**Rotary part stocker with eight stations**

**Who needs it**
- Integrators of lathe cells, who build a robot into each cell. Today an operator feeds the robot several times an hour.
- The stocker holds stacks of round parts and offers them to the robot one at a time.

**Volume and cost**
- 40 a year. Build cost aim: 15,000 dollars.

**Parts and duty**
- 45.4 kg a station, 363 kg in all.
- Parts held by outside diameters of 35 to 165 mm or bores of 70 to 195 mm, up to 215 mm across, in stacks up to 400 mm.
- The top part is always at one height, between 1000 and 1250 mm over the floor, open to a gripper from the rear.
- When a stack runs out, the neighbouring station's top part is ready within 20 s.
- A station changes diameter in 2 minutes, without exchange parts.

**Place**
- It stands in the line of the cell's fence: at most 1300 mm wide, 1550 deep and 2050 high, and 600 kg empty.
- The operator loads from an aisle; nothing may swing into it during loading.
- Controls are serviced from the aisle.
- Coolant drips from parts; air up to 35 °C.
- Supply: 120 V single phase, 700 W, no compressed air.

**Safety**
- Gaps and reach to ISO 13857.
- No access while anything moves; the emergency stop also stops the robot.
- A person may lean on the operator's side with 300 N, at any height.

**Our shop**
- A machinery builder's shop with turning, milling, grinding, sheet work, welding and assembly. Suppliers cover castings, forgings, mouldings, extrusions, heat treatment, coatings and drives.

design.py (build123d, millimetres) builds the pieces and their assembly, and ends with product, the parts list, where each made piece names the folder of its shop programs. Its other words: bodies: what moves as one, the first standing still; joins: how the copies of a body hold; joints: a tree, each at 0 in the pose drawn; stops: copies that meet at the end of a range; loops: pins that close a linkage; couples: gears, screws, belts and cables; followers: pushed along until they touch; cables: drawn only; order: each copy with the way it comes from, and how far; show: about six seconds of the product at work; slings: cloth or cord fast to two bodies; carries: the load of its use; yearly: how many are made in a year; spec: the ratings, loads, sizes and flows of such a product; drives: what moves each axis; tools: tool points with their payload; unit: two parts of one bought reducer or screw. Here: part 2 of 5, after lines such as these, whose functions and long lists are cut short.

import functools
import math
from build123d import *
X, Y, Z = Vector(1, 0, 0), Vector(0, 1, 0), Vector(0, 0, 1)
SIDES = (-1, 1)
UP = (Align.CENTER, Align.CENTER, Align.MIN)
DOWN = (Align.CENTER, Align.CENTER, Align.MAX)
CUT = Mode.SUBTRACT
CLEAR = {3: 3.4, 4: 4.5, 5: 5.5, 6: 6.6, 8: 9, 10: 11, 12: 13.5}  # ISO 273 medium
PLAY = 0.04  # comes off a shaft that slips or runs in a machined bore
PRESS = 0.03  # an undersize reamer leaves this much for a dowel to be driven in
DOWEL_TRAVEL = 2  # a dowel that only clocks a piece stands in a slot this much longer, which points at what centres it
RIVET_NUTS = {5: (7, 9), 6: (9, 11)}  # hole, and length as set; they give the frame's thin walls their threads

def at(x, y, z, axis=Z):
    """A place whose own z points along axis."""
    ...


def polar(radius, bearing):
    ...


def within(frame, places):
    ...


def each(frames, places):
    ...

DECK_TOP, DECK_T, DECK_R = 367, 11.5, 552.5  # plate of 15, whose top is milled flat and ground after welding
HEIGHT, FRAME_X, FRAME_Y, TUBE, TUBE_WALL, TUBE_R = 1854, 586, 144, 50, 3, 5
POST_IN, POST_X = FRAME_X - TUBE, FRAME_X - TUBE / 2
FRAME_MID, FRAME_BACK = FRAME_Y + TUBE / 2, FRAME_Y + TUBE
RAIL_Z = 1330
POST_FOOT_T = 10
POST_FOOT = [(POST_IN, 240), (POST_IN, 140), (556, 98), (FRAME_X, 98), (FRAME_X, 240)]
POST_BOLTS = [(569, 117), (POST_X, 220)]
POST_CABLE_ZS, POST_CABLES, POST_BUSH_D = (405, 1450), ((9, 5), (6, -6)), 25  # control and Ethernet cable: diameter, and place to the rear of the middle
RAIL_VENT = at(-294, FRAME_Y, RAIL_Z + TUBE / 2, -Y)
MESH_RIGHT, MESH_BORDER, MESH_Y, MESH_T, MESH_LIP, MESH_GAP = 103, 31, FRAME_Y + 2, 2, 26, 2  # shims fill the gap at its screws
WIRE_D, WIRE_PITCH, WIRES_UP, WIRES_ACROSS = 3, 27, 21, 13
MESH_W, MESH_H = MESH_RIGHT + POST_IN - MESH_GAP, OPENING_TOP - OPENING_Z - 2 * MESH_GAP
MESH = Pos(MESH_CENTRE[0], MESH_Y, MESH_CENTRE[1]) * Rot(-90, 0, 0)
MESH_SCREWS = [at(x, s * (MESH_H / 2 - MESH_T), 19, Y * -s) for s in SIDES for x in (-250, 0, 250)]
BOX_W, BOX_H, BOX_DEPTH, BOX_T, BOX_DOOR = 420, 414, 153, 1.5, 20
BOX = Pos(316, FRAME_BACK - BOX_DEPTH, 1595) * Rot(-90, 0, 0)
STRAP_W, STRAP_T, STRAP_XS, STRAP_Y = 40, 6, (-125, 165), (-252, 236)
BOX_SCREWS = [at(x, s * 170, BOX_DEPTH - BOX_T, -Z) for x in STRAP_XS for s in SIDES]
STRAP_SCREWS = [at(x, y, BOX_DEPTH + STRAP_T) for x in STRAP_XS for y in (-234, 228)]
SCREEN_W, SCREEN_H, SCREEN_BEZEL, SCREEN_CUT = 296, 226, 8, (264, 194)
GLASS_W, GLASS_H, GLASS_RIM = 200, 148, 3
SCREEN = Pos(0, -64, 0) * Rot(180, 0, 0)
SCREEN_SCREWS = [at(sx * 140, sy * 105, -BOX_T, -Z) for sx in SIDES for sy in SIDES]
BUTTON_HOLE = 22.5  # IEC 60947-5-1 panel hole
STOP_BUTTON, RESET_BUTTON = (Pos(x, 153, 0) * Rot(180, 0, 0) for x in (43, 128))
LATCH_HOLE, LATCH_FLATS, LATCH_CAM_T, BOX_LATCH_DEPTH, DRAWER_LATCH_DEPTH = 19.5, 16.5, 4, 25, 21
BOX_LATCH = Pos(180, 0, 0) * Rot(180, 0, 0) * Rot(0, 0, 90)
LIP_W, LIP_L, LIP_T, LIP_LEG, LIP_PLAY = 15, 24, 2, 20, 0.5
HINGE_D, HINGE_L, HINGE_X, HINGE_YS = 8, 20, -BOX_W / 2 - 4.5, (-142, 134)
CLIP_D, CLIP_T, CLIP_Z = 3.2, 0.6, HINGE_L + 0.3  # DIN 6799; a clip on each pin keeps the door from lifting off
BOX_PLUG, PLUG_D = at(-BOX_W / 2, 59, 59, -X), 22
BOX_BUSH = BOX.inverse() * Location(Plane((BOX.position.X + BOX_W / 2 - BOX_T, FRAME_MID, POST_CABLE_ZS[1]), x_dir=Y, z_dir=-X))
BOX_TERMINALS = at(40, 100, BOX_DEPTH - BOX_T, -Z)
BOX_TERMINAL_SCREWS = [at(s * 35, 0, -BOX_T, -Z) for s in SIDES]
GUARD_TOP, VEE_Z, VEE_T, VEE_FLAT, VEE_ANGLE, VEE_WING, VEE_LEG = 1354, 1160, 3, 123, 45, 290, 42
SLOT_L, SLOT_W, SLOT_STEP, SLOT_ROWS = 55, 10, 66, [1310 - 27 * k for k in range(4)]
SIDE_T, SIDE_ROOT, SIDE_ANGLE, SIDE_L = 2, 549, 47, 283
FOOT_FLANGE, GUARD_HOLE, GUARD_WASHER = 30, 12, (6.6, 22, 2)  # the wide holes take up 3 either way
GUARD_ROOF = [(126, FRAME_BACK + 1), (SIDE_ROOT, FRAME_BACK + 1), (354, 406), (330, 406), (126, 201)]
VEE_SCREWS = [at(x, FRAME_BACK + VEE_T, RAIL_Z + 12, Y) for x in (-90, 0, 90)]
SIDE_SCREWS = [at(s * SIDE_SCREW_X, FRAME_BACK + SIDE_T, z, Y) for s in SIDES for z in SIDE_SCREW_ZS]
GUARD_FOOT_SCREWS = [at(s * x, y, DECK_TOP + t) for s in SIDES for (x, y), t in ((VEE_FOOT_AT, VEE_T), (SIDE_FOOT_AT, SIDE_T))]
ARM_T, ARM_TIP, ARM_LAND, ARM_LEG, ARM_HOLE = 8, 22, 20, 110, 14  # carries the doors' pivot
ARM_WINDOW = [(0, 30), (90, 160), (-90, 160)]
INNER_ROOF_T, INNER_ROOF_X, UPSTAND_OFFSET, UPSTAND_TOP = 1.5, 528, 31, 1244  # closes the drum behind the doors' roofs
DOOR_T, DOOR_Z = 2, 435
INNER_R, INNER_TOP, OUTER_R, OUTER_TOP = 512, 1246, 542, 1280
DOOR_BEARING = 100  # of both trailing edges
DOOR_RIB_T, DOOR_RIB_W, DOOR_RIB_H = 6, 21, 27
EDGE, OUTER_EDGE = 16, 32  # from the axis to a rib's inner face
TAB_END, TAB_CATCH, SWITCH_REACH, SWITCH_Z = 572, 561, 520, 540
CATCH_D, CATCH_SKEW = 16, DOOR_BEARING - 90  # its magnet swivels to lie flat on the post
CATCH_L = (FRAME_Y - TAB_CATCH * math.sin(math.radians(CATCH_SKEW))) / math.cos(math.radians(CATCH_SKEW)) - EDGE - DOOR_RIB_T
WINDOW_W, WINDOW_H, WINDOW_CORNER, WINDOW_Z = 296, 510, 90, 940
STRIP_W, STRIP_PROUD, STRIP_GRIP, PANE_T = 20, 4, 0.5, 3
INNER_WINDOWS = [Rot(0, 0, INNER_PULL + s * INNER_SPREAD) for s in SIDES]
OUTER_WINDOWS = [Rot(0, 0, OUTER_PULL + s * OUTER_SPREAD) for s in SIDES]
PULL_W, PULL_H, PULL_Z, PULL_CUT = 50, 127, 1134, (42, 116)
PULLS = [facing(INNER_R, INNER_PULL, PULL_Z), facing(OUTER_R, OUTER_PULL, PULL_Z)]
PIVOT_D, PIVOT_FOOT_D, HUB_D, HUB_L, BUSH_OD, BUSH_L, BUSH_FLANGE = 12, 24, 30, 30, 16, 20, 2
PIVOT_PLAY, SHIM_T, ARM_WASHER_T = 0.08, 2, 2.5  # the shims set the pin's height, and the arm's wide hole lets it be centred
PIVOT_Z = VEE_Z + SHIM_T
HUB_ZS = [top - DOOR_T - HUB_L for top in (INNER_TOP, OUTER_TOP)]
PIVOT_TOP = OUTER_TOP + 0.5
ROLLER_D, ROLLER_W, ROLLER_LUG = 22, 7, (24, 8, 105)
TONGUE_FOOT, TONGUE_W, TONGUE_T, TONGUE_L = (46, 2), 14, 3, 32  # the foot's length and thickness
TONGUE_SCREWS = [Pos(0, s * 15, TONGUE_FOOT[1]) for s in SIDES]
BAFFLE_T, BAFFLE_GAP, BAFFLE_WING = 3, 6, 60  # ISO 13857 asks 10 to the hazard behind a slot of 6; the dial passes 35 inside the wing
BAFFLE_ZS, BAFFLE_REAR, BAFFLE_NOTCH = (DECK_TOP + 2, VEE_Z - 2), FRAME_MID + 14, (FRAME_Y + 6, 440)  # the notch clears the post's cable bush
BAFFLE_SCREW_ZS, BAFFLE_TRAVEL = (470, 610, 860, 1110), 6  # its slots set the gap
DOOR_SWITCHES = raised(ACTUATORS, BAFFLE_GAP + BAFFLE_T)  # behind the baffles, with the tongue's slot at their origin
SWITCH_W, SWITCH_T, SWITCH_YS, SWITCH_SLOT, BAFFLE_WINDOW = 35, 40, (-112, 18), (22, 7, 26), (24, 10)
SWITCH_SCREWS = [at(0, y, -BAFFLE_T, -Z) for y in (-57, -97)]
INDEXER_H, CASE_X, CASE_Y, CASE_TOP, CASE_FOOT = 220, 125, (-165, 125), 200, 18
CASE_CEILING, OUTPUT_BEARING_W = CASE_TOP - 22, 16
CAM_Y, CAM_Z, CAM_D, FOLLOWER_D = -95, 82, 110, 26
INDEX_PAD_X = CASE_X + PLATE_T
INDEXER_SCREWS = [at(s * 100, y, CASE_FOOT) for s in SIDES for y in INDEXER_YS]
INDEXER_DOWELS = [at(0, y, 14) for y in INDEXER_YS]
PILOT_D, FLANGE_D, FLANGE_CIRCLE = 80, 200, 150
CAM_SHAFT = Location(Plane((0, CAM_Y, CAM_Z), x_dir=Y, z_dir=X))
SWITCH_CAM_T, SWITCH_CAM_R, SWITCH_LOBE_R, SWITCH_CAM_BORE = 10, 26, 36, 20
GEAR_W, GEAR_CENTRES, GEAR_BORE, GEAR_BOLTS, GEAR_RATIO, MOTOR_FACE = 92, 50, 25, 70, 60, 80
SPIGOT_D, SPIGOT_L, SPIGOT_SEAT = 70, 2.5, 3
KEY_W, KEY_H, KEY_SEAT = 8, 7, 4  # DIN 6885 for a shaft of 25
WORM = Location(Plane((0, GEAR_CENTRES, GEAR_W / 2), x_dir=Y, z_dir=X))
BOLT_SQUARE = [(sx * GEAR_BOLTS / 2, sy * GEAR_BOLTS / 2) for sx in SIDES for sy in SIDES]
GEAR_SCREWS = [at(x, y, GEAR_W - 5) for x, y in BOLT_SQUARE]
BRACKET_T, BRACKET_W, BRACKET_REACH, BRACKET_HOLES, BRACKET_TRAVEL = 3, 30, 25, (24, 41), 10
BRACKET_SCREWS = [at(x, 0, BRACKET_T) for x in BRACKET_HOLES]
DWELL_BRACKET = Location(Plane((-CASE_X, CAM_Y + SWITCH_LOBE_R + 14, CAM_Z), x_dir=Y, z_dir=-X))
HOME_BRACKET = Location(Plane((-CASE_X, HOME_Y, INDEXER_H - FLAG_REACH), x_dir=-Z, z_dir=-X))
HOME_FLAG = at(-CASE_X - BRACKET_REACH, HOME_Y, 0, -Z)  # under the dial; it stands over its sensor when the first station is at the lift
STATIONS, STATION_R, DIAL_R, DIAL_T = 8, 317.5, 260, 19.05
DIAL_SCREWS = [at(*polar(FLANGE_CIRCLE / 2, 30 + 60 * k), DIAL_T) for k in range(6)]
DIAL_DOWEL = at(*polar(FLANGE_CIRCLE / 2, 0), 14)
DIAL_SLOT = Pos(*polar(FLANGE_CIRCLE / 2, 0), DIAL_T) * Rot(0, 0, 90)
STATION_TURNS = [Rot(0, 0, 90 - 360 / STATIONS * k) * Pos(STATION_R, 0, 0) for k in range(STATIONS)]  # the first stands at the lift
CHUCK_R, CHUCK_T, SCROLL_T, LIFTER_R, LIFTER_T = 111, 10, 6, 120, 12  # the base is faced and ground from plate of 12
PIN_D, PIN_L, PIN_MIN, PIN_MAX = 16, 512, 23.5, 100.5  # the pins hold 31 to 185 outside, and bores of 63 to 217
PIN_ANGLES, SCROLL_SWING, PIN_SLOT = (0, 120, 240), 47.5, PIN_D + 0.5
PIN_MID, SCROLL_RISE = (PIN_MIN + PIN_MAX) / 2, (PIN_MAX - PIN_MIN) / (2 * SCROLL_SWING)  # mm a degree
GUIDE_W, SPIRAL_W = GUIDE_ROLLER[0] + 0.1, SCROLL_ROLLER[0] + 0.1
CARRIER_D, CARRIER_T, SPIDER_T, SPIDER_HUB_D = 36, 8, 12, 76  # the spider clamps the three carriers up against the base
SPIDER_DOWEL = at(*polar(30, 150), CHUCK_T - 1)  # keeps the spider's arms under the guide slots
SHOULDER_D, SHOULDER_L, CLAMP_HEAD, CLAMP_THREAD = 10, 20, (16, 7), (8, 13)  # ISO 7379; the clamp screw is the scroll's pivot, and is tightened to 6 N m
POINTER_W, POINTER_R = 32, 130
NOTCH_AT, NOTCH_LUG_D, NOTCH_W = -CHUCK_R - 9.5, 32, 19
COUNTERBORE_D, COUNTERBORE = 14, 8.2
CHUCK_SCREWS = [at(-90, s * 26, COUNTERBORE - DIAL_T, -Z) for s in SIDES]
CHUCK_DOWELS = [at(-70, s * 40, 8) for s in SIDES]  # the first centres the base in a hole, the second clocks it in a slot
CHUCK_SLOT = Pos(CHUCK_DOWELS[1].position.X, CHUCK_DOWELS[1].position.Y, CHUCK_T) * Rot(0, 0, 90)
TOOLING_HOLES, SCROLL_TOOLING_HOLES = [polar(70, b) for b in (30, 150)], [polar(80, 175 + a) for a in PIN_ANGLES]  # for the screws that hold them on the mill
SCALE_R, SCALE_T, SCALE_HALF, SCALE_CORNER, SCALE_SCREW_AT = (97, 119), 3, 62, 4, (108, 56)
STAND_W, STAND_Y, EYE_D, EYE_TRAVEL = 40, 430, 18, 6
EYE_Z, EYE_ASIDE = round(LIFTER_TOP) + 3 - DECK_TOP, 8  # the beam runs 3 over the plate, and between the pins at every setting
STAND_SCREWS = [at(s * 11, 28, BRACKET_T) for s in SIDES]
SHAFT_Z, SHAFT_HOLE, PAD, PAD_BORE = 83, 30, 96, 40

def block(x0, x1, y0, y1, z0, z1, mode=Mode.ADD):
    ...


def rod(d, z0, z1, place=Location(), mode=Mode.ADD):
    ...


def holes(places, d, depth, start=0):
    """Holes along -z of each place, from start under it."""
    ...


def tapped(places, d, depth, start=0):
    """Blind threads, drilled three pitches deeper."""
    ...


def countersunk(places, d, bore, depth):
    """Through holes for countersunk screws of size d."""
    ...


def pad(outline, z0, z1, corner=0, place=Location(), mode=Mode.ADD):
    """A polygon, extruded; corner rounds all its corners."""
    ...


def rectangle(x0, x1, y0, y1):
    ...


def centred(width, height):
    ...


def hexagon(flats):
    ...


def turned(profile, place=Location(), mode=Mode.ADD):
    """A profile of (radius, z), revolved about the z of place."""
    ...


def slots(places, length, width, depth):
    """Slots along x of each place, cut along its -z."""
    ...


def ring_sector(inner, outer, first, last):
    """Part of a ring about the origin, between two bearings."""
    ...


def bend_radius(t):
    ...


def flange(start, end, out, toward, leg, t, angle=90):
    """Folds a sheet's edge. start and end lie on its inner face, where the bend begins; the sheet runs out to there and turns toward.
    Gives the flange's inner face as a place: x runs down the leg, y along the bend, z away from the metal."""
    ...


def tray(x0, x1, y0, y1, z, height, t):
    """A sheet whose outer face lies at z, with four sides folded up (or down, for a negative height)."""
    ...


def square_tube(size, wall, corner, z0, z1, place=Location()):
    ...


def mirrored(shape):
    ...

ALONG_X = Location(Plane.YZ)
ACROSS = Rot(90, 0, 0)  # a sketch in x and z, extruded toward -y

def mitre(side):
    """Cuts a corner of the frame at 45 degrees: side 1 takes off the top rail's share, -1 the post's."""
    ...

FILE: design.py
def make_top_rail():
    with BuildPart() as part:
        square_tube(TUBE, TUBE_WALL, TUBE_R, -FRAME_X, FRAME_X, Pos(0, FRAME_MID, HEIGHT - TUBE / 2) * ALONG_X)
        for side in SIDES:
            pad([(side * x, z) for x, z in mitre(-1)], -FRAME_BACK - 1, 1 - FRAME_Y, place=ACROSS, mode=CUT)
        holes(within(MESH, MESH_SCREWS[:3]), RIVET_NUTS[5][0], TUBE_WALL, MESH_T + MESH_GAP)
        holes(within(BOX, STRAP_SCREWS[0::2]), RIVET_NUTS[6][0], TUBE_WALL, STRAP_T)
    return part.part


def make_lower_rail():
    with BuildPart() as part:
        square_tube(TUBE, TUBE_WALL, TUBE_R, -POST_IN, POST_IN, Pos(0, FRAME_MID, RAIL_Z + TUBE / 2) * ALONG_X)
        holes(within(MESH, MESH_SCREWS[3:]), RIVET_NUTS[5][0], TUBE_WALL, MESH_T + MESH_GAP)
        holes(within(BOX, STRAP_SCREWS[1::2]), RIVET_NUTS[6][0], TUBE_WALL, STRAP_T)
        holes(VEE_SCREWS, RIVET_NUTS[6][0], TUBE_WALL, VEE_T)
        holes([RAIL_VENT], 7, TUBE_WALL)
    return part.part


def make_post_foot():
    with BuildPart() as part:
        pad(POST_FOOT, -POST_FOOT_T / 2, POST_FOOT_T / 2, 4)
        holes([at(x, y, POST_FOOT_T / 2) for x, y in POST_BOLTS], CLEAR[10], POST_FOOT_T)
    return part.part


def make_mesh_frame():
    with BuildPart() as part:
        tray(-MESH_W / 2, MESH_W / 2, -MESH_H / 2, MESH_H / 2, 0, MESH_LIP, MESH_T)
        pad(centred(MESH_W - 2 * MESH_BORDER, MESH_H - 2 * MESH_BORDER), 0, MESH_T, 3, mode=CUT)
        holes(MESH_SCREWS, CLEAR[6], MESH_T)  # wide, for the frame's tolerance
    return part.part


def make_mesh():
    """Welded wire mesh, cut to size; the wires sink 0.5 into each other."""
    with BuildPart() as part:
        with Locations(*[at((k - (WIRES_UP - 1) / 2) * WIRE_PITCH, 0, WIRE_D / 2, Y) for k in range(WIRES_UP)]):
            Cylinder(WIRE_D / 2, MESH_H - MESH_BORDER)
        with Locations(*[at(0, (k - (WIRES_ACROSS - 1) / 2) * WIRE_PITCH, 1.5 * WIRE_D - 0.5, X) for k in range(WIRES_ACROSS)]):
            Cylinder(WIRE_D / 2, MESH_W - MESH_BORDER)
    return part.part


# ================================================================ operator box
def latch_hole(place, depth):
    """Round with two flats, which keep a latch from turning."""
    with BuildSketch(Plane(place)) as sketch:
        Circle(LATCH_HOLE / 2)
        Rectangle(LATCH_FLATS, LATCH_HOLE + 1, mode=Mode.INTERSECT)
    extrude(sketch.sketch, -depth, mode=CUT)


def make_operator_box():
    with BuildPart() as part:
        tray(-BOX_W / 2, BOX_W / 2, -BOX_H / 2, BOX_H / 2, BOX_DEPTH, BOX_DOOR + 1 - BOX_DEPTH, BOX_T)
        holes(BOX_SCREWS, CLEAR[6], BOX_T)
        holes(within(BOX_TERMINALS, BOX_TERMINAL_SCREWS), CLEAR[4], BOX_T)
        holes([BOX_PLUG], PLUG_D, BOX_T)
        holes([BOX_BUSH], POST_BUSH_D, BOX_T)
    return part.part


def make_operator_door():
    with BuildPart() as part:
        tray(-BOX_W / 2, BOX_W / 2, -BOX_H / 2, BOX_H / 2, 0, BOX_DOOR, BOX_T)
        pad(centred(*SCREEN_CUT), -BOX_T, 0, 1, SCREEN, CUT)
        holes(within(SCREEN, SCREEN_SCREWS), CLEAR[4], BOX_T)
        holes([STOP_BUTTON, RESET_BUTTON], BUTTON_HOLE, BOX_T)
        latch_hole(BOX_LATCH, BOX_T)
    return part.part


def make_latch_lip():  # the operator door's cam turns behind it
    with BuildPart() as part:
        pad(rectangle(-LIP_W, -2 * LIP_T, -LIP_L / 2, LIP_L / 2), 0, LIP_T)
        flange((-2 * LIP_T, -LIP_L / 2, LIP_T), (-2 * LIP_T, LIP_L / 2, LIP_T), X, Z, LIP_LEG, LIP_T)
    return part.part


def make_box_strap():
    with BuildPart() as part:
        pad(rectangle(-STRAP_W / 2, STRAP_W / 2, *STRAP_Y), BOX_DEPTH, BOX_DEPTH + STRAP_T, 5)
        holes(within(Pos(-STRAP_XS[0], 0, 0), BOX_SCREWS[:2]), 6, STRAP_T, BOX_T)
        holes(within(Pos(-STRAP_XS[0], 0, 0), STRAP_SCREWS[:2]), CLEAR[6], STRAP_T)
    return part.part


def make_touch_screen():
    with BuildPart() as part:
        pad(centred(SCREEN_W, SCREEN_H), 0, SCREEN_BEZEL, 3)
        chamfer(part.edges().group_by(Axis.Z)[-1], 1.5)
        pad(centred(GLASS_W + 2 * GLASS_RIM, GLASS_H + 2 * GLASS_RIM), SCREEN_BEZEL - 3, SCREEN_BEZEL, 2, mode=CUT)
        pad(centred(SCREEN_CUT[0] - 2, SCREEN_CUT[1] - 2), -42, 0, 4)
        block(-40, 0, -80, -65, -50, -42)  # plugs for 24 V and Ethernet
        holes(SCREEN_SCREWS, 4, 7.2, BOX_T)  # brass inserts
    return part.part


def make_screen_glass():
    with BuildPart() as part:
        pad(centred(GLASS_W, GLASS_H), SCREEN_BEZEL - 2, SCREEN_BEZEL - 0.5)
    return part.part


def make_screen_gasket():
    with BuildPart() as part:
        pad(centred(GLASS_W + 2 * GLASS_RIM, GLASS_H + 2 * GLASS_RIM), SCREEN_BEZEL - 3, SCREEN_BEZEL, 2)
        pad(centred(GLASS_W, GLASS_H), SCREEN_BEZEL - 1.6, SCREEN_BEZEL, mode=CUT)  # the glass presses its bed by 0.4
        pad(centred(GLASS_W - 2 * GLASS_RIM, GLASS_H - 2 * GLASS_RIM), SCREEN_BEZEL - 3, SCREEN_BEZEL, mode=CUT)
    return part.part


def make_stop_button():
    with BuildPart() as part:
        turned([(0, 1), (15, 1), (15, 12), (11, 14), (11, 22), (20, 24), (20, 33), (17, 37), (9, 39), (0, 39.5)])
        rod(22, -16, 1)
    return part.part


def make_legend_plate():
    with BuildPart() as part:
        turned(rectangle(BUTTON_HOLE / 2, 30, 0, 1))
    return part.part


def make_reset_button():
    with BuildPart() as part:
        turned([(0, 1), (18, 1), (18, 13), (16, 16), (13, 16), (13, 10), (0, 10)])
        rod(22, -16, 1)
    return part.part


def make_reset_lens():
    with BuildPart() as part:
        turned([(0, 10), (13, 10), (13, 17), (10, 19), (0, 20)])
    return part.part


def contact_block(width, height, depth):
    """Screws on a device's barrel behind the panel."""
    with BuildPart() as part:
        rod(32, -16, 0)
        pad(centred(width, height), -depth, -16, 3)
        holes([Location()], 22, 17)
        holes([at(sx * width / 4, sy * height / 3, -depth, -Z) for sx in SIDES for sy in SIDES], 5, 2)
    return part.part


def make_contact_block():
    return contact_block(30, 42, 48)


def hinge_half(side):
    """Weld-on lift-off hinge: a barrel with a foot on the wall, to one side of the door's gap."""
    rod(HINGE_D, *sorted((0, side * HINGE_L)))
    block(0, -HINGE_X - BOX_W / 2, *sorted((-side * 1, -side * 8)), *sorted((0, side * HINGE_L)))


def grooved_pin(bore, length, groove):
    """Runs through a hinge's socket of that bore and length, with 0.1 of play, and takes a clip behind it."""
    r = bore / 2 - 0.05
    turned([(0, 0), (r, 0), (r, length + 2), (r - 0.45, length + 2.5), (0, length + 2.5)])
    turned(rectangle(CLIP_D / 2, bore, groove, groove + CLIP_T + 0.05), mode=CUT)


def make_hinge_pin():
    with BuildPart() as part:
        hinge_half(-1)
        grooved_pin(5, HINGE_L, CLIP_Z)
    return part.part


def make_hinge_socket():
    with BuildPart() as part:
        hinge_half(1)
        rod(5, 0, HINGE_L, mode=CUT)
    return part.part


def make_hinge_clip():
    with BuildPart() as part:
        turned(rectangle(CLIP_D / 2, 3.5, 0, CLIP_T))
        block(0, 4, -1.35, 1.35, 0, CLIP_T, CUT)
    return part.part


def latch_case(depth):
    """A quarter-turn latch's M19 barrel with its flats."""
    with BuildSketch() as sketch:
        Circle(9.5)
        Rectangle(LATCH_FLATS - 0.5, 20, mode=Mode.INTERSECT)
    extrude(sketch.sketch, -depth)
    extrude(Pos(0, 0, -depth) * ring_sector(4, 7, -15, 105), 3, mode=CUT)  # its ends stop the spindle


def latch_spindle(depth, top):
    rod(10 - PLAY, -depth, top)
    extrude(Pos(0, 0, -depth) * ring_sector(4, 6.8, -15, 15), 2.8)
    block(-3.5, 3.5, -3.5, 3.5, -depth - LATCH_CAM_T, -depth)
    holes([at(0, 0, -depth - LATCH_CAM_T, -Z)], 4, 10)


def make_box_latch():
    with BuildPart() as part:
        turned([(0, 0), (13, 0), (13, 3), (11, 6), (0, 6)])
        latch_case(BOX_LATCH_DEPTH)
        rod(10, -BOX_LATCH_DEPTH, 6, mode=CUT)
        rod(16, 2, 6, mode=CUT)
    return part.part


def make_box_latch_spindle():
    with BuildPart() as part:
        latch_spindle(BOX_LATCH_DEPTH, 2)
        rod(16 - PLAY, 2, 7)
        block(-8, 8, -1, 1, 4, 7, CUT)
    return part.part


def make_latch_cam():
    with BuildPart() as part:
        pad(rectangle(-8, 8, -24, 8), -LATCH_CAM_T, 0, 6)
        block(-3.5, 3.5, -3.5, 3.5, -LATCH_CAM_T, 0, CUT)
    return part.part


def thin_nut(d, flats, height):
    with BuildPart() as part:
        pad(hexagon(flats), 0, height)
        turned([(0, 0), (flats / 2, 0), (flats * 0.6, flats / 17), (flats * 0.6, height - flats / 17), (flats / 2, height), (0, height)], mode=Mode.INTERSECT)
        rod(d, 0, height, mode=CUT)
    return part.part


def blanking_plug(hole, t):
    r = hole / 2
    with BuildPart() as part:
        turned([(0, r / 4), (r + 1, r / 5), (r + 1.5, 0), (r, 0), (r, -t), (r + 0.5, -t), (r - 0.5, -7), (r - 1.5, -7), (r - 1.5, 0), (0, 0)])
    return part.part


def make_box_terminals():
    with BuildPart() as part:
        pad(centred(90, 30), 0, 24, 2)
        holes([at(x, s * 8, 24) for x in range(-35, 36, 10) for s in SIDES], 5, 2)
        holes(BOX_TERMINAL_SCREWS, 4, 10, BOX_T)
    return part.part


def cable_bush(hole, length, grips=()):
    """A rubber bush, pushed into a hole that squeezes it by 0.2 a side; it is open, or split and grips cables, each given as (diameter, x)."""
    with BuildPart() as part:
        turned([(0, 2), (hole / 2 + 2.5, 2), (hole / 2 + 2.5, 0), (hole / 2 + 0.2, 0), (hole / 2 + 0.2, -length), (0, -length)])
        for bore, x in grips or [(hole - 4, 0)]:
            holes([at(x, 0, 2)], bore, length + 2)
    return part.part


# ================================================================ rear guard
def guard_foot(leg, first, last, t, side):
    """Folds a foot out from the lower edge of an upright sheet; leg is its face toward the robot's side or the dial's."""
    plane, z = Plane(leg), DECK_TOP + t + bend_radius(t)
    start, end = (plane.origin + plane.x_dir * s - plane.z_dir * t * (side < 0) for s in (first, last))
    flange((start.X, start.Y, z), (end.X, end.Y, z), -Z, plane.z_dir * side, FOOT_FLANGE, t)


def make_vee_guard():
    """Its wings form the recess for the gripper; the stacks pass under them."""
    foot = DECK_TOP + VEE_T + bend_radius(VEE_T)
    with BuildPart() as part:
        block(0, VEE_FLAT, FRAME_BACK, FRAME_BACK + VEE_T, VEE_Z, GUARD_TOP)
        wing = flange((VEE_FLAT, FRAME_BACK + VEE_T, VEE_Z), (VEE_FLAT, FRAME_BACK + VEE_T, GUARD_TOP), X, Y, VEE_WING, VEE_T, VEE_ANGLE)
        with Locations(wing):
            block(VEE_WING - VEE_LEG, VEE_WING, 0, VEE_Z - foot, -VEE_T, 0)
        guard_foot(wing, VEE_WING - VEE_LEG, VEE_WING, VEE_T, -1)
        slots([wing * Pos(13 + SLOT_L / 2 + k * SLOT_STEP, VEE_Z - z, 0) for k in range(2) for z in SLOT_ROWS], SLOT_L, SLOT_W, VEE_T)
        mirror(about=Plane.YZ)
        slots([Pos(k * SLOT_STEP, FRAME_BACK, z) * ACROSS for k in (-1, 0, 1) for z in SLOT_ROWS], SLOT_L, SLOT_W, VEE_T)
        holes(VEE_SCREWS + GUARD_FOOT_SCREWS[0::2], GUARD_HOLE, VEE_T)
    return part.part


def make_right_side_guard():
    foot = DECK_TOP + SIDE_T + bend_radius(SIDE_T)
    with BuildPart() as part:
        block(SIDE_ROOT, FRAME_X - 4, FRAME_BACK, FRAME_BACK + SIDE_T, foot + 4, GUARD_TOP)
        wall = flange((SIDE_ROOT, FRAME_BACK + SIDE_T, foot + 4), (SIDE_ROOT, FRAME_BACK + SIDE_T, GUARD_TOP), -X, Y, SIDE_L, SIDE_T, SIDE_ANGLE)
        with Locations(wall):
            block(80, SIDE_L - 45, -4, 0, -SIDE_T, 0)
        guard_foot(wall, 80, SIDE_L - 45, SIDE_T, -1)
        holes(SIDE_SCREWS[4:] + GUARD_FOOT_SCREWS[3:], GUARD_HOLE, SIDE_T)
    return part.part


def make_left_side_guard():
    return mirrored(make_right_side_guard())


def make_right_baffle():
    """Runs forward from the post's inner face, and turns in behind the shut door's trailing rib."""
    (low, high), (notch_y, notch_z), inside, angle = BAFFLE_ZS, BAFFLE_NOTCH, POST_IN - BAFFLE_T, 180 - DOOR_BEARING
    skew, back = math.radians(CATCH_SKEW), EDGE + DOOR_RIB_T + BAFFLE_GAP + BAFFLE_T
    root = (back + inside * math.sin(skew)) / math.cos(skew) + bend_radius(BAFFLE_T) * math.tan(math.radians(angle / 2))
    with BuildPart() as part:
        pad([(root, low), (notch_y, low), (notch_y, notch_z), (BAFFLE_REAR, notch_z), (BAFFLE_REAR, high), (root, high)], inside, POST_IN, place=ALONG_X)
        flange((inside, root, low), (inside, root, high), -Y, -X, BAFFLE_WING, BAFFLE_T, angle)
        slots([Location(Plane((inside, FRAME_MID, z), x_dir=Y, z_dir=-X)) for z in BAFFLE_SCREW_ZS], CLEAR[6] + BAFFLE_TRAVEL, CLEAR[6], BAFFLE_T)
        pad(centred(*BAFFLE_WINDOW), -BAFFLE_T, 0, 2, DOOR_SWITCHES[1], CUT)
        holes(within(DOOR_SWITCHES[1], SWITCH_SCREWS), CLEAR[5], BAFFLE_T)
    return part.part


def make_left_baffle():
    return mirrored(make_right_baffle())


def make_guard_roof():
    with BuildPart() as part:
        pad(GUARD_ROOF, -SIDE_T / 2, SIDE_T / 2)
    return part.part


def make_pivot_arm():
    """Welded under the vee guard's flat, with a leg under each wing; flush on the recess's side, where the largest parts are lifted past it."""
    wing, inward, slant = Vector(*polar(1, 90 + VEE_ANGLE)), Vector(*polar(1, 180 + VEE_ANGLE)), math.tan(math.radians(VEE_ANGLE / 2))
    corner = Vector(VEE_FLAT + bend_radius(VEE_T) * slant, FRAME_BACK + VEE_T)
    right = [Vector(ARM_TIP, -ARM_TIP), corner + wing * ARM_LEG - inward * (VEE_T + ARM_LAND), corner + wing * ARM_LEG, corner]
    with BuildPart() as part:
        pad([(p.X, p.Y) for p in right] + [(-p.X, p.Y) for p in right[::-1]], VEE_Z - ARM_T, VEE_Z, 8)
        pad(ARM_WINDOW, VEE_Z - ARM_T, VEE_Z, 12, mode=CUT)
        holes([at(0, 0, VEE_Z)], ARM_HOLE, ARM_T)
    return part.part


def make_inner_roof():
    """Lies on the pivot arm and covers the stacks between the doors and the rear guard; an upstand rises 9 behind each door's trailing rib."""
    t, top = INNER_ROOF_T, VEE_Z + INNER_ROOF_T
    rib, wing, wall = (Vector(*polar(1, bearing)) for bearing in (DOOR_BEARING, 90 + VEE_ANGLE, 270 - SIDE_ANGLE))
    apex = Y * ((UPSTAND_OFFSET + t + bend_radius(t)) / rib.X)
    end = apex + rib * (INNER_ROOF_X / rib.X)
    vee_lead, side_lead = ((bend_radius(sheet) + sheet) * math.tan(math.radians(angle / 2)) for sheet, angle in ((VEE_T, VEE_ANGLE), (SIDE_T, SIDE_ANGLE)))
    vee, side = Vector(VEE_FLAT + vee_lead, FRAME_BACK), Vector(SIDE_ROOT - side_lead, FRAME_BACK)
    right = [end, side + wall * ((INNER_ROOF_X - side.X) / wall.X), side + wall * (side_lead + SIDE_L), vee + wing * (vee_lead + VEE_WING), vee]
    with BuildPart() as part:
        pad([(0, apex.Y)] + [(p.X, p.Y) for p in right] + [(-p.X, p.Y) for p in right[::-1]], VEE_Z, top)
        for s in SIDES:
            flange(*[(s * p.X, p.Y, top) for p in (apex + rib * 3, end)], Vector(s * rib.Y, -rib.X), Z, UPSTAND_TOP - top - bend_radius(t), t)
    return part.part


PIVOT_L, PIVOT_SEAT = PIVOT_TOP - PIVOT_Z, HUB_ZS[0] - BUSH_FLANGE - PIVOT_Z
PIVOT_PROFILE = [(PIVOT_FOOT_D / 2 - 0.5, 0), (PIVOT_FOOT_D / 2, 0.5), (PIVOT_FOOT_D / 2, PIVOT_SEAT), ((PIVOT_D - PIVOT_PLAY) / 2, PIVOT_SEAT), ((PIVOT_D - PIVOT_PLAY) / 2, PIVOT_L - 0.8), (PIVOT_D / 2 - 0.8, PIVOT_L)]
PIVOT_THREADS = ((10, 18), (6, 12))  # size and depth, below and above


def make_pivot_pin():
    with BuildPart() as part:
        turned([(0, 0), *PIVOT_PROFILE, (0, PIVOT_L)])
        tapped([at(0, 0, 0, -Z)], *PIVOT_THREADS[0])
        tapped([at(0, 0, PIVOT_L)], *PIVOT_THREADS[1])
    return part.part


# ================================================================ doors
@functools.cache
def window_wedge(radius, inset):
    """Closes in on the dial's axis; on the door's skin, laid flat, it marks the window's outline, inset."""
    u, v, corner = WINDOW_W / 2 - WINDOW_CORNER, WINDOW_H / 2 - WINDOW_CORNER, WINDOW_CORNER - inset
    with BuildPart() as part:
        for reach in (radius - 45, radius + 15):
            with BuildSketch(Plane.XZ.offset(reach)):
                with BuildLine():
                    arcs = []
                    for k, (sx, sz) in enumerate(((1, 1), (-1, 1), (-1, -1), (1, -1))):
                        turns = [math.radians(90 * k + 7.5 * step) for step in range(13)]
                        arcs.append(Spline(*[(reach * math.tan((sx * u + corner * math.cos(a)) / (radius - DOOR_T / 2)), WINDOW_Z + sz * v + corner * math.sin(a)) for a in turns]))
                    for k in range(4):
                        Line(arcs[k - 1] @ 1, arcs[k] @ 0)
                make_face()
        loft(ruled=True)
    return part.part


def curved(radius, inset, inner, outer):
    """The window's outline, inset, between two radii."""
    with BuildPart() as part:
        add(window_wedge(radius, inset))
        turned(rectangle(inner, outer, DOOR_Z, OUTER_TOP), mode=Mode.INTERSECT)
    return part.part


SKIN_INSET, PANE_INSET = 7, 13


def skin_ends(radius, first, last):
    """The bearings at which a skin meets the inner faces of its ribs, each given as (bearing, offset)."""
    return first[0] - math.degrees(math.asin(first[1] / radius)), last[0] + math.degrees(math.asin(last[1] / radius))


INNER_RIBS, OUTER_RIBS = ((-DOOR_BEARING, EDGE), (0, EDGE)), ((0, OUTER_EDGE), (DOOR_BEARING, EDGE))


def door_skin(radius, top, ribs, windows, pull):
    with BuildPart() as part:
        with BuildSketch(Plane.XY.offset(DOOR_Z)):
            add(ring_sector(radius - DOOR_T, radius, *skin_ends(radius, *ribs)))
        extrude(amount=top - DOOR_T - DOOR_Z)
        with Locations(*windows):
            add(window_wedge(radius, SKIN_INSET), mode=CUT)
        pad(centred(*PULL_CUT), -5, 1, place=pull, mode=CUT)
    return part.part


def make_left_door_skin():
    return door_skin(INNER_R, INNER_TOP, INNER_RIBS, INNER_WINDOWS, PULLS[0])


def make_right_door_skin():
    return door_skin(OUTER_R, OUTER_TOP, OUTER_RIBS, OUTER_WINDOWS, PULLS[1])


def door_roof(radius, top, ribs):
    with BuildPart() as part:
        with BuildSketch(Plane.XY.offset(top - DOOR_T)):
            Circle(radius)
            for (bearing, offset), side in zip(ribs, SIDES):
                with Locations(Rot(0, 0, bearing) * Pos(side * (offset + DOOR_RIB_T + radius), 0)):
                    Rectangle(2 * radius, 3 * radius, mode=CUT)
            Circle(PIVOT_D / 2 + 0.5, mode=CUT)
        extrude(amount=DOOR_T)
    return part.part


def make_left_door_roof():
    return door_roof(INNER_R, INNER_TOP, INNER_RIBS)


def make_right_door_roof():
    return door_roof(OUTER_R, OUTER_TOP, OUTER_RIBS)

def door_rib(radius, top, offset, start, trailing):
    """Runs from the pivot out under the roof and down the skin's edge. A trailing rib has the catch's tab and carries the lock's tongue."""
    far, near = (math.sqrt(r ** 2 - (offset + DOOR_RIB_T) ** 2) for r in (radius, radius - DOOR_RIB_W))
    under = top - DOOR_T
    with BuildPart() as part:
        pad([(start, under), (start, under - DOOR_RIB_H), (near, under - DOOR_RIB_H), (near, DOOR_Z), (far, DOOR_Z), (far, under)], 0, DOOR_RIB_T)
        if trailing:
            block(near, TAB_END, under - DOOR_RIB_H, under, 0, DOOR_RIB_T)
            block(min(near, SWITCH_REACH - 10), max(far, SWITCH_REACH + 10), SWITCH_Z - TONGUE_FOOT[0] / 2, SWITCH_Z + TONGUE_FOOT[0] / 2, 0, DOOR_RIB_T)
            holes([at(TAB_CATCH, under - DOOR_RIB_H / 2, DOOR_RIB_T)], 5, DOOR_RIB_T)
            holes([at(SWITCH_REACH, SWITCH_Z + screw.position.Y, DOOR_RIB_T) for screw in TONGUE_SCREWS], 4, DOOR_RIB_T)
    return part.part


def make_left_trailing_rib():
    return door_rib(INNER_R, INNER_TOP, EDGE, -12, True)


def make_left_leading_rib():
    return door_rib(INNER_R, INNER_TOP, EDGE, -18, False)


def make_right_trailing_rib():
    return door_rib(OUTER_R, OUTER_TOP, EDGE, -28, True)


def make_right_leading_rib():
    return door_rib(OUTER_R, OUTER_TOP, OUTER_EDGE, -15, False)


def make_door_hub():
    with BuildPart() as part:
        turned([(BUSH_OD / 2 + 0.5, 0), (HUB_D / 2 - 0.5, 0), (HUB_D / 2, 0.5), (HUB_D / 2, HUB_L), (BUSH_OD / 2, HUB_L), (BUSH_OD / 2, 0.5)])
    return part.part


def make_pivot_bush():
    with BuildPart() as part:
        turned([(PIVOT_D / 2, -BUSH_FLANGE), (11, -BUSH_FLANGE), (11, 0), (BUSH_OD / 2 + 0.02, 0), (BUSH_OD / 2 + 0.02, BUSH_L - 0.5), (BUSH_OD / 2 - 0.5, BUSH_L), (PIVOT_D / 2, BUSH_L)])
    return part.part


def make_roller_lug():
    width, t, height = ROLLER_LUG
    with BuildPart() as part:
        pad(rectangle(-width / 2, width / 2, -9, height - 9), -t, 0, 3)
        holes([Location()], 8, t)
    return part.part


def make_roller_stud():
    with BuildPart() as part:
        turned([(0, -ROLLER_LUG[1]), (4, -ROLLER_LUG[1]), (4, 0), (7, 0), (7, 1), (5, 1), (5, ROLLER_W + 1.1), (7, ROLLER_W + 1.1), (7, ROLLER_W + 3), (0, ROLLER_W + 3)])
        pad(hexagon(4), ROLLER_W, ROLLER_W + 3, mode=CUT)
    return part.part


def make_roller():
    with BuildPart() as part:
        turned(rectangle(5 + PLAY / 2, ROLLER_D / 2, 1.05, ROLLER_W + 1.05))
    return part.part


def pane(radius, t=PANE_T):
    return curved(radius, PANE_INSET, radius - (DOOR_T + t) / 2, radius + (t - DOOR_T) / 2)


def make_left_pane():
    return pane(INNER_R)


def make_right_pane():
    return pane(OUTER_R)


def glazing_strip(radius):
    """H section: one groove takes the skin, the other the pane; both are narrower than what they grip."""
    with BuildPart() as skin:
        turned(rectangle(radius - DOOR_T + STRIP_GRIP, radius - STRIP_GRIP, DOOR_Z, OUTER_TOP))
        add(window_wedge(radius, SKIN_INSET), mode=CUT)
    with BuildPart() as part:
        add(curved(radius, 0, radius - DOOR_T - STRIP_PROUD, radius + STRIP_PROUD))
        add(window_wedge(radius, STRIP_W), mode=CUT)
        add([skin.part, pane(radius, PANE_T - 2 * STRIP_GRIP)], mode=CUT)
    return part.part


def make_door_pull():
    width, height = (size - 0.4 for size in PULL_CUT)
    with BuildPart() as part:
        pad(centred(PULL_W, PULL_H), 0, 2.5, 3)
        pad(centred(width, height), -18, 0, 2)
        for s in SIDES:
            pad([(s * (height / 2 - 1), -2.1), (s * (height / 2 + 0.8), -2.1), (s * (height / 2 - 1), -12)], -6, 6, place=ALONG_X)
        pad(centred(width - 4, height - 4), -16, 2.5, 2, mode=CUT)
        block(-width / 2, -width / 2 + 12, -height / 2, height / 2, 0, 2.5)
    return part.part


def make_door_catch():
    """A damper on a stud, with a pot magnet on a ball joint."""
    with BuildPart() as part:
        turned([(0, -10), (2.5, -10), (2.5, 0), (CATCH_D / 2, 0), (CATCH_D / 2, 14), (3, 16), (3, CATCH_L - 4), (0, CATCH_L - 4)])
        rod(CATCH_D, -6, 0, Pos(0, 0, CATCH_L) * Rot(0, CATCH_SKEW, 0))
    return part.part


def make_door_switch():
    """A spring drives its bolt through the tongue's eye, and a solenoid draws it back; its inside is undrawn."""
    (width, height, depth), (low, high) = SWITCH_SLOT, SWITCH_YS
    with BuildPart() as part:
        pad(rectangle(-SWITCH_W / 2, SWITCH_W / 2, low, high), 0, SWITCH_T, 3)
        pad(centred(width, height), 0, depth, 1, mode=CUT)
        chamfer(part.faces().sort_by(Axis.Z)[0].inner_wires()[0].edges(), 0.8)
        rod(14, 0, 10, at(0, low, SWITCH_T / 2, -Y))  # cable gland
        holes([at(0, -35, SWITCH_T)], 8, 2)  # release by key
        holes(SWITCH_SCREWS, 5, 9, BAFFLE_T)
    return part.part


def make_door_tongue():
    length, t = TONGUE_FOOT
    with BuildPart() as part:
        pad(centred(TONGUE_W, length), 0, t, 2)
        holes(TONGUE_SCREWS, CLEAR[4], t)
        right = [(TONGUE_W / 2, t), (TONGUE_W / 2, TONGUE_L - 2), (TONGUE_W / 2 - 2, TONGUE_L)]
        pad(right + [(-x, z) for x, z in right[::-1]], -TONGUE_T / 2, TONGUE_T / 2, place=ACROSS)
        pad(rectangle(-3.5, 3.5, TONGUE_L - 13, TONGUE_L - 5), -TONGUE_T / 2, TONGUE_T / 2, 1, ACROSS, CUT)
    return part.part


# ================================================================ index drive (bought units, to catalogue sizes)
def make_indexer_housing():
    with BuildPart() as part:
        pad(rectangle(-CASE_X, CASE_X, *CASE_Y), 0, CASE_TOP, 15)
        pad(rectangle(-CASE_X, CASE_X, CASE_Y[0] - 30, CASE_Y[1] + 30), 0, CASE_FOOT, 10)
        pad(centred(PAD, PAD), CASE_X, INDEX_PAD_X, 6, CAM_SHAFT)
        pad(rectangle(10 - CASE_X, CASE_X - 10, CASE_Y[0] + 10, CASE_Y[1] - 10), 10, CASE_CEILING, 8, mode=CUT)  # oil room
        rod(190, CASE_CEILING, CASE_TOP, mode=CUT)
        for s in SIDES:
            rod(80, *sorted((s * 95, s * CASE_X)), CAM_SHAFT)
            rod(62, *sorted((s * 101, s * CASE_X)), CAM_SHAFT, CUT)
        rod(32, -CASE_X, INDEX_PAD_X, CAM_SHAFT, CUT)
        rod(SPIGOT_D, INDEX_PAD_X - SPIGOT_SEAT, INDEX_PAD_X, CAM_SHAFT, CUT)
        rod(50, 10, INDEXER_H + 22)  # the fixed central column
        rod(28, 30, INDEXER_H + 22, mode=CUT)
        holes(INDEXER_SCREWS, CLEAR[10], CASE_FOOT)
        holes(INDEXER_DOWELS, 10, CASE_FOOT, -4)
        holes(INDEXER_PAD_HOLES, 8, 17)
        holes(INDEXER_BRACKET_HOLES, 5, 8.5, BRACKET_T)
        rod(20, 0, 6, at(60, CASE_Y[0], 90, -Y))  # oil sight glass
    return part.part


INDEXER_PAD_HOLES = [CAM_SHAFT * Pos(x, y, INDEX_PAD_X) for x, y in BOLT_SQUARE]
INDEXER_BRACKET_HOLES = each([DWELL_BRACKET, HOME_BRACKET], BRACKET_SCREWS)
FLANGE_HOLES = within(Pos(0, 0, INDEXER_H - DIAL_T), DIAL_SCREWS)


def make_indexer_output():
    """Flange, hub and turret, with one cam follower a stop."""
    bore, turret = 25 + PLAY, CAM_Z + CAM_D / 2 + 25
    with BuildPart() as part:
        turned([(bore, turret), (110, turret), (110, CASE_CEILING - 1), (75 - PLAY / 2, CASE_CEILING - 1), (75 - PLAY / 2, CASE_TOP + 1), (FLANGE_D / 2, CASE_TOP + 1), (FLANGE_D / 2, INDEXER_H),
                ((PILOT_D - PLAY) / 2, INDEXER_H), ((PILOT_D - PLAY) / 2, INDEXER_H + 21), (PILOT_D / 2 - 1, INDEXER_H + 22), (bore, INDEXER_H + 22)])
        with Locations((0, 0, turret)), PolarLocations(-CAM_Y, STATIONS, 180 / STATIONS):
            Cylinder(FOLLOWER_D / 2, 24.5, align=DOWN)
        holes(FLANGE_HOLES, 10, 18)
        holes([Pos(0, 0, INDEXER_H) * DIAL_DOWEL], 10, 26)
    return part.part


def make_indexer_cam():
    """The barrel is drawn at the root of its rib"""
    with BuildPart() as part:
        rod(CAM_D, -70, 70)
        rod(30 - PLAY, -CASE_X, INDEX_PAD_X - 1)
        rod(GEAR_BORE - PLAY, 0, INDEX_PAD_X + GEAR_W)
        block(0, GEAR_BORE / 2 + KEY_H - KEY_SEAT, -KEY_W / 2, KEY_W / 2, INDEX_PAD_X + 18, INDEX_PAD_X + GEAR_W - 18)
        rod(SWITCH_CAM_BORE - PLAY, -CASE_X - 35, 0)
        block(-12, -8.5, -10, 10, -CASE_X - 35, -CASE_X - 15, CUT)  # flat for the switching cam's set screw
    return part.part


def make_gearbox():
    with BuildPart() as part:
        pad(rectangle(-60, 60, -60, 80), 0, GEAR_W, 12)
        for s in SIDES:  # cast waist
            block(*sorted((s * 52, s * 60)), -60, 20, 14, GEAR_W - 14, CUT)
        rod(60, 50, MOTOR_FACE - 10, WORM)
        pad(centred(112, 112), MOTOR_FACE - 10, MOTOR_FACE, 10, WORM)
        turned([(0, -SPIGOT_L), (SPIGOT_D / 2 - 0.5, -SPIGOT_L), ((SPIGOT_D - PLAY) / 2, 0.5 - SPIGOT_L), ((SPIGOT_D - PLAY) / 2, 0), (0, 0)])
        rod(62, -SPIGOT_L, GEAR_W, mode=CUT)
        rod(80, 26, GEAR_W - 26, mode=CUT)
        rod(26, -25, 25, WORM, CUT)
        rod(17, -46, MOTOR_FACE, WORM, CUT)
        holes(GEAR_SCREWS, CLEAR[8], GEAR_W)
        holes(GEAR_SCREWS, 14, 5, -5)
    return part.part


def keyway(z0, z1):
    block(0, GEAR_BORE / 2 + KEY_H - KEY_SEAT + 0.3, -KEY_W / 2, KEY_W / 2, z0, z1, CUT)


def make_worm_wheel():
    """Drawn at the root of its teeth"""
    with BuildPart() as part:
        rod(35 - PLAY, 0.5, GEAR_W - 0.5)
        rod(42, 19, GEAR_W - 19)
        rod(76, 32, GEAR_W - 32)
        rod(GEAR_BORE, 0, GEAR_W, mode=CUT)
        keyway(0, GEAR_W)
    return part.part


MOTOR_BEARINGS, STATOR, MOTOR_END, BRAKE_END = (94, 236), (120, 220), 252, 296


def rotor(end):
    rod(17 - PLAY, -45, end)
    rod(23, -24, 24)
    rod(22, MOTOR_BEARINGS[0] + 12, MOTOR_BEARINGS[1])
    rod(54, *STATOR)


def make_index_rotor():
    with BuildPart() as part:
        rotor(MOTOR_END - 4)
        rod(36, STATOR[1], STATOR[1] + 14)  # commutator
    return part.part


def make_lift_rotor():
    with BuildPart() as part:
        rotor(BRAKE_END + 14)
        rod(70, MOTOR_END + 1, MOTOR_END + 7)  # brake disc
        rod(84, BRAKE_END + 4, BRAKE_END + 14)  # fan
    return part.part


def motor_case(d):
    pad(centred(112, 112), MOTOR_FACE, MOTOR_FACE + 9, 10)
    rod(d, MOTOR_FACE, MOTOR_END)
    rod(90, MOTOR_BEARINGS[0] + 12, MOTOR_BEARINGS[1], mode=CUT)
    rod(40, MOTOR_BEARINGS[0], MOTOR_BEARINGS[1] + 12, mode=CUT)
    rod(20, MOTOR_FACE, MOTOR_BEARINGS[0], mode=CUT)
    with Locations((0, 0, MOTOR_FACE + 9)), GridLocations(92, 92, 2, 2):
        Cylinder(5, 6, align=UP)


def make_index_motor():
    with BuildPart() as part:
        motor_case(100)
        pad(rectangle(-24, 24, 47, 80), 170, 230, 4)  # terminal box
        rod(18, 0, 16, at(0, 65, 230))
        for s in SIDES:
            rod(20, 46, 56, at(0, 0, STATOR[1] + 7, X * s))  # brush caps
    return part.part


def make_lift_motor():
    with BuildPart() as part:
        with Locations((0, 0, MOTOR_FACE + 20)), PolarLocations(52, 24):
            Box(12, 3, MOTOR_END - MOTOR_FACE - 30, align=UP)  # cooling fins
        motor_case(102)
        turned([(50, MOTOR_END - 6), (56, MOTOR_END - 6), (56, BRAKE_END + 12), (46, BRAKE_END + 22), (0, BRAKE_END + 22), (0, BRAKE_END + 20), (45, BRAKE_END + 20), (54, BRAKE_END + 11), (54, MOTOR_END), (50, MOTOR_END)])
        with Locations((0, 0, BRAKE_END + 19)), PolarLocations(30, 10):
            Box(20, 6, 4, align=UP, mode=CUT)  # air inlets
        rod(20, MOTOR_BEARINGS[1], MOTOR_END, mode=CUT)
        pad(rectangle(47, 112, -40, 40), 115, 205, 5)  # terminal box with the brake's rectifier
        rod(24, 112, 134, at(0, 0, 150, X))
    return part.part


def make_lift_brake():
    with BuildPart() as part:
        turned([(37, MOTOR_END), (45, MOTOR_END), (45, BRAKE_END), (11, BRAKE_END), (11, MOTOR_END + 7.2), (37, MOTOR_END + 7.2)])
    return part.part


SWITCH_CAM_SCREW = at(-SWITCH_CAM_R, 0, SWITCH_CAM_T / 2, -X)


def make_switching_cam():
    """Its lobe faces the sensor while the dial dwells."""
    with BuildPart() as part:
        with BuildSketch():
            Circle(SWITCH_CAM_R)
            add(ring_sector(SWITCH_CAM_R - 2, SWITCH_LOBE_R, 55, 125))
            Circle(SWITCH_CAM_BORE / 2, mode=CUT)
        extrude(amount=SWITCH_CAM_T)
        holes([SWITCH_CAM_SCREW], 5, SWITCH_CAM_R - 6)
    return part.part


def make_sensor_bracket():
    start = BRACKET_T + bend_radius(BRACKET_T)
    with BuildPart() as part:
        block(start, 50, -BRACKET_W / 2, BRACKET_W / 2, 0, BRACKET_T)
        flange((start, -BRACKET_W / 2, BRACKET_T), (start, BRACKET_W / 2, BRACKET_T), -X, Z, BRACKET_REACH + 14 - start, BRACKET_T)
        slots([Pos(screw.position) * Rot(0, 0, 90) for screw in BRACKET_SCREWS], CLEAR[5] + BRACKET_TRAVEL, CLEAR[5], BRACKET_T)  # set the switching point
        holes([at(0, 0, BRACKET_REACH, -X)], 12.5, BRACKET_T)
    return part.part


def barrel_sensor(d, nose, length):
    """A threaded barrel that looks along -z; z = 0 is its bracket's front face."""
    with BuildPart() as part:
        turned([(0, -nose), (d / 2 - 0.6, -nose), (d / 2, 0.6 - nose), (d / 2, length - nose - 5), (d / 2 - 2, length - nose - 4), (d / 2 - 2, length - nose), (0, length - nose)])
    return part.part


def make_sensor_stand():
    start = BRACKET_T + bend_radius(BRACKET_T)
    with BuildPart() as part:
        block(-STAND_W / 2, STAND_W / 2, start, 40, 0, BRACKET_T)
        flange((-STAND_W / 2, start, BRACKET_T), (STAND_W / 2, start, BRACKET_T), -Y, Z, EYE_Z + 20 - start, BRACKET_T)
        holes(STAND_SCREWS, CLEAR[6], BRACKET_T)
        slots([Location(Plane((0, 0, EYE_Z), x_dir=Z, z_dir=-Y))], EYE_D + 0.5 + EYE_TRAVEL, EYE_D + 0.5, BRACKET_T)  # sets the beam's height
    return part.part


# ================================================================ dial and magazines
def make_dial():
    stations = within(Pos(0, 0, DIAL_T), STATION_TURNS)
    screws = [station * screw for station in stations for screw in CHUCK_SCREWS]
    with BuildPart() as part:
        rod(2 * DIAL_R, 0, DIAL_T)
        rod(PILOT_D, 0, DIAL_T, mode=CUT)
        holes(DIAL_SCREWS, CLEAR[10], DIAL_T)
        slots([DIAL_SLOT], 10 + DOWEL_TRAVEL, 10, DIAL_T)
        holes(screws, CLEAR[8], DIAL_T)
        holes(screws, COUNTERBORE_D, COUNTERBORE, -COUNTERBORE)
        holes([station * dowel for station in stations for dowel in CHUCK_DOWELS], 6 - PRESS, DIAL_T, 8)
        holes([station * Pos(NOTCH_AT, 0, 0) for station in stations], 10, DIAL_T)
        holes([HOME_FLAG], 8, DIAL_T)
    return part.part


def radial_slots(width, top):
    slots([Rot(0, 0, a) * Pos(PIN_MID, 0, top) for a in PIN_ANGLES], PIN_MAX - PIN_MIN + width, width, top)


def make_magazine_base():
    with BuildPart() as part:
        with BuildSketch():
            Circle(CHUCK_R)
            with Locations((NOTCH_AT + 10, 0)):
                SlotCenterToCenter(20, NOTCH_LUG_D)
            with PolarLocations(PIN_MAX, len(PIN_ANGLES)):
                Circle(CARRIER_D / 2)
        extrude(amount=CHUCK_T)
        radial_slots(GUIDE_W, CHUCK_T)
        holes([at(0, 0, CHUCK_T)], SHOULDER_D, CHUCK_T)
        holes([SPIDER_DOWEL], 6 - PRESS, CHUCK_T, -1)
        holes([at(NOTCH_AT, 0, CHUCK_T)], CLEAR[10], CHUCK_T)
        holes(CHUCK_SCREWS, 8, 30)
        holes([at(x, y, CHUCK_T) for x, y in TOOLING_HOLES], CLEAR[6], CHUCK_T)
        holes(CHUCK_DOWELS[:1], 6, CHUCK_T, 8 - CHUCK_T)
        slots([CHUCK_SLOT], 6 + DOWEL_TRAVEL, 6, CHUCK_T)
    return part.part


def scroll_track():
    """The middle line of a scroll slot, an even spiral; it runs on until the slot opens through the rim."""
    turns = [SCROLL_SWING * k / 12 for k in range(-12, 15)]
    return Edge.make_spline([Vector(*polar(PIN_MID + SCROLL_RISE * turn, 90 + turn)) for turn in turns])


def scroll_blank():
    with BuildPart() as part:
        with BuildSketch():
            Circle(CHUCK_R)
            with Locations((POINTER_R / 2, 0)):
                RectangleRounded(POINTER_R, POINTER_W, 6)
            with Locations((POINTER_R, 0)):
                Rectangle(16, 1.5, mode=CUT)
            with Locations(*SCROLL_TOOLING_HOLES):
                Circle(CLEAR[6] / 2, mode=CUT)
        extrude(amount=SCROLL_T)
    return part.part


def make_scroll_plate():
    """Turned by its pointer, it moves the three pins together by their rollers. Slots and sliding faces are greased. The slots' run is"""
    with BuildPart() as part:
        add(scroll_blank())
        with BuildSketch():
            with PolarLocations(0, len(PIN_ANGLES)):
                SlotArc(scroll_track(), SPIRAL_W)
        extrude(amount=SCROLL_T, mode=CUT)
        rod(SHOULDER_D, 0, SCROLL_T, mode=CUT)
    return part.part


def make_clamp_spider():
    """Hangs on the clamp screw, with an arm under each carrier."""
    with BuildPart() as part:
        with BuildSketch():
            Circle(SPIDER_HUB_D / 2)
            with PolarLocations(PIN_MAX / 2, len(PIN_ANGLES)):
                SlotCenterToCenter(PIN_MAX, CARRIER_D)
        extrude(amount=-SPIDER_T)
        holes([Location()], CLAMP_THREAD[0], SPIDER_T)
        holes([SPIDER_DOWEL], CLEAR[6], SPIDER_T, CHUCK_T - 1)
    return part.part


def make_clamp_screw():
    (head, height), (d, length), shoulder = CLAMP_HEAD, CLAMP_THREAD, (SHOULDER_D - PLAY) / 2
    with BuildPart() as part:
        turned([(0, -SHOULDER_L - length), (d / 2 - 0.5, -SHOULDER_L - length), (d / 2, 0.5 - SHOULDER_L - length), (d / 2, -SHOULDER_L), (shoulder - 0.3, -SHOULDER_L),
                (shoulder, 0.3 - SHOULDER_L), (shoulder, 0), (head / 2, 0), (head / 2, height - 0.7), (head / 2 - 0.7, height), (0, height)])
        pad(hexagon(5), height - 4, height, mode=CUT)
    return part.part


CARRIER_BORE, CARRIER_BREAK = 10.5, 0.5


def make_pin_carrier():
    """The pin's foot: it lies flat under the base, and keeps the pin square."""
    with BuildPart() as part:
        rod(CARRIER_D, -CARRIER_T, 0)
        chamfer(part.edges().group_by(Axis.Z)[0], CARRIER_BREAK)
        countersunk([at(0, 0, -CARRIER_T, -Z)], 10, CARRIER_BORE, CARRIER_T)
    return part.part


PIN_THREAD, PIN_TIP = (10, 20), (3, 7)  # size and depth; the lead-in's width and length


def make_pin():
    """Runs down through scroll and base at its full diameter."""
    with BuildPart() as part:
        turned([(0, 0), (PIN_D / 2, 0), (PIN_D / 2, PIN_L - PIN_TIP[1]), (PIN_D / 2 - PIN_TIP[0], PIN_L), (0, PIN_L)])
        tapped([at(0, 0, 0, -Z)], *PIN_THREAD)
    return part.part


def scale_outline(grow=0.0, beyond=0):
    half = SCALE_HALF + math.degrees(grow / SCALE_R[0])
    with BuildSketch() as outline:
        add(ring_sector(SCALE_R[0] - grow, SCALE_R[1] + beyond, 90 - half, 90 + half))
        fillet(outline.vertices(), SCALE_CORNER + grow)
    return outline.sketch


SCALE_SEAT = (0.3, 6)  # the pocket's play round the scale, and its run-out beyond the rim
KEY_HOLE, HEAD_ROOM = 10, [size + 1 for size in CLAMP_HEAD]
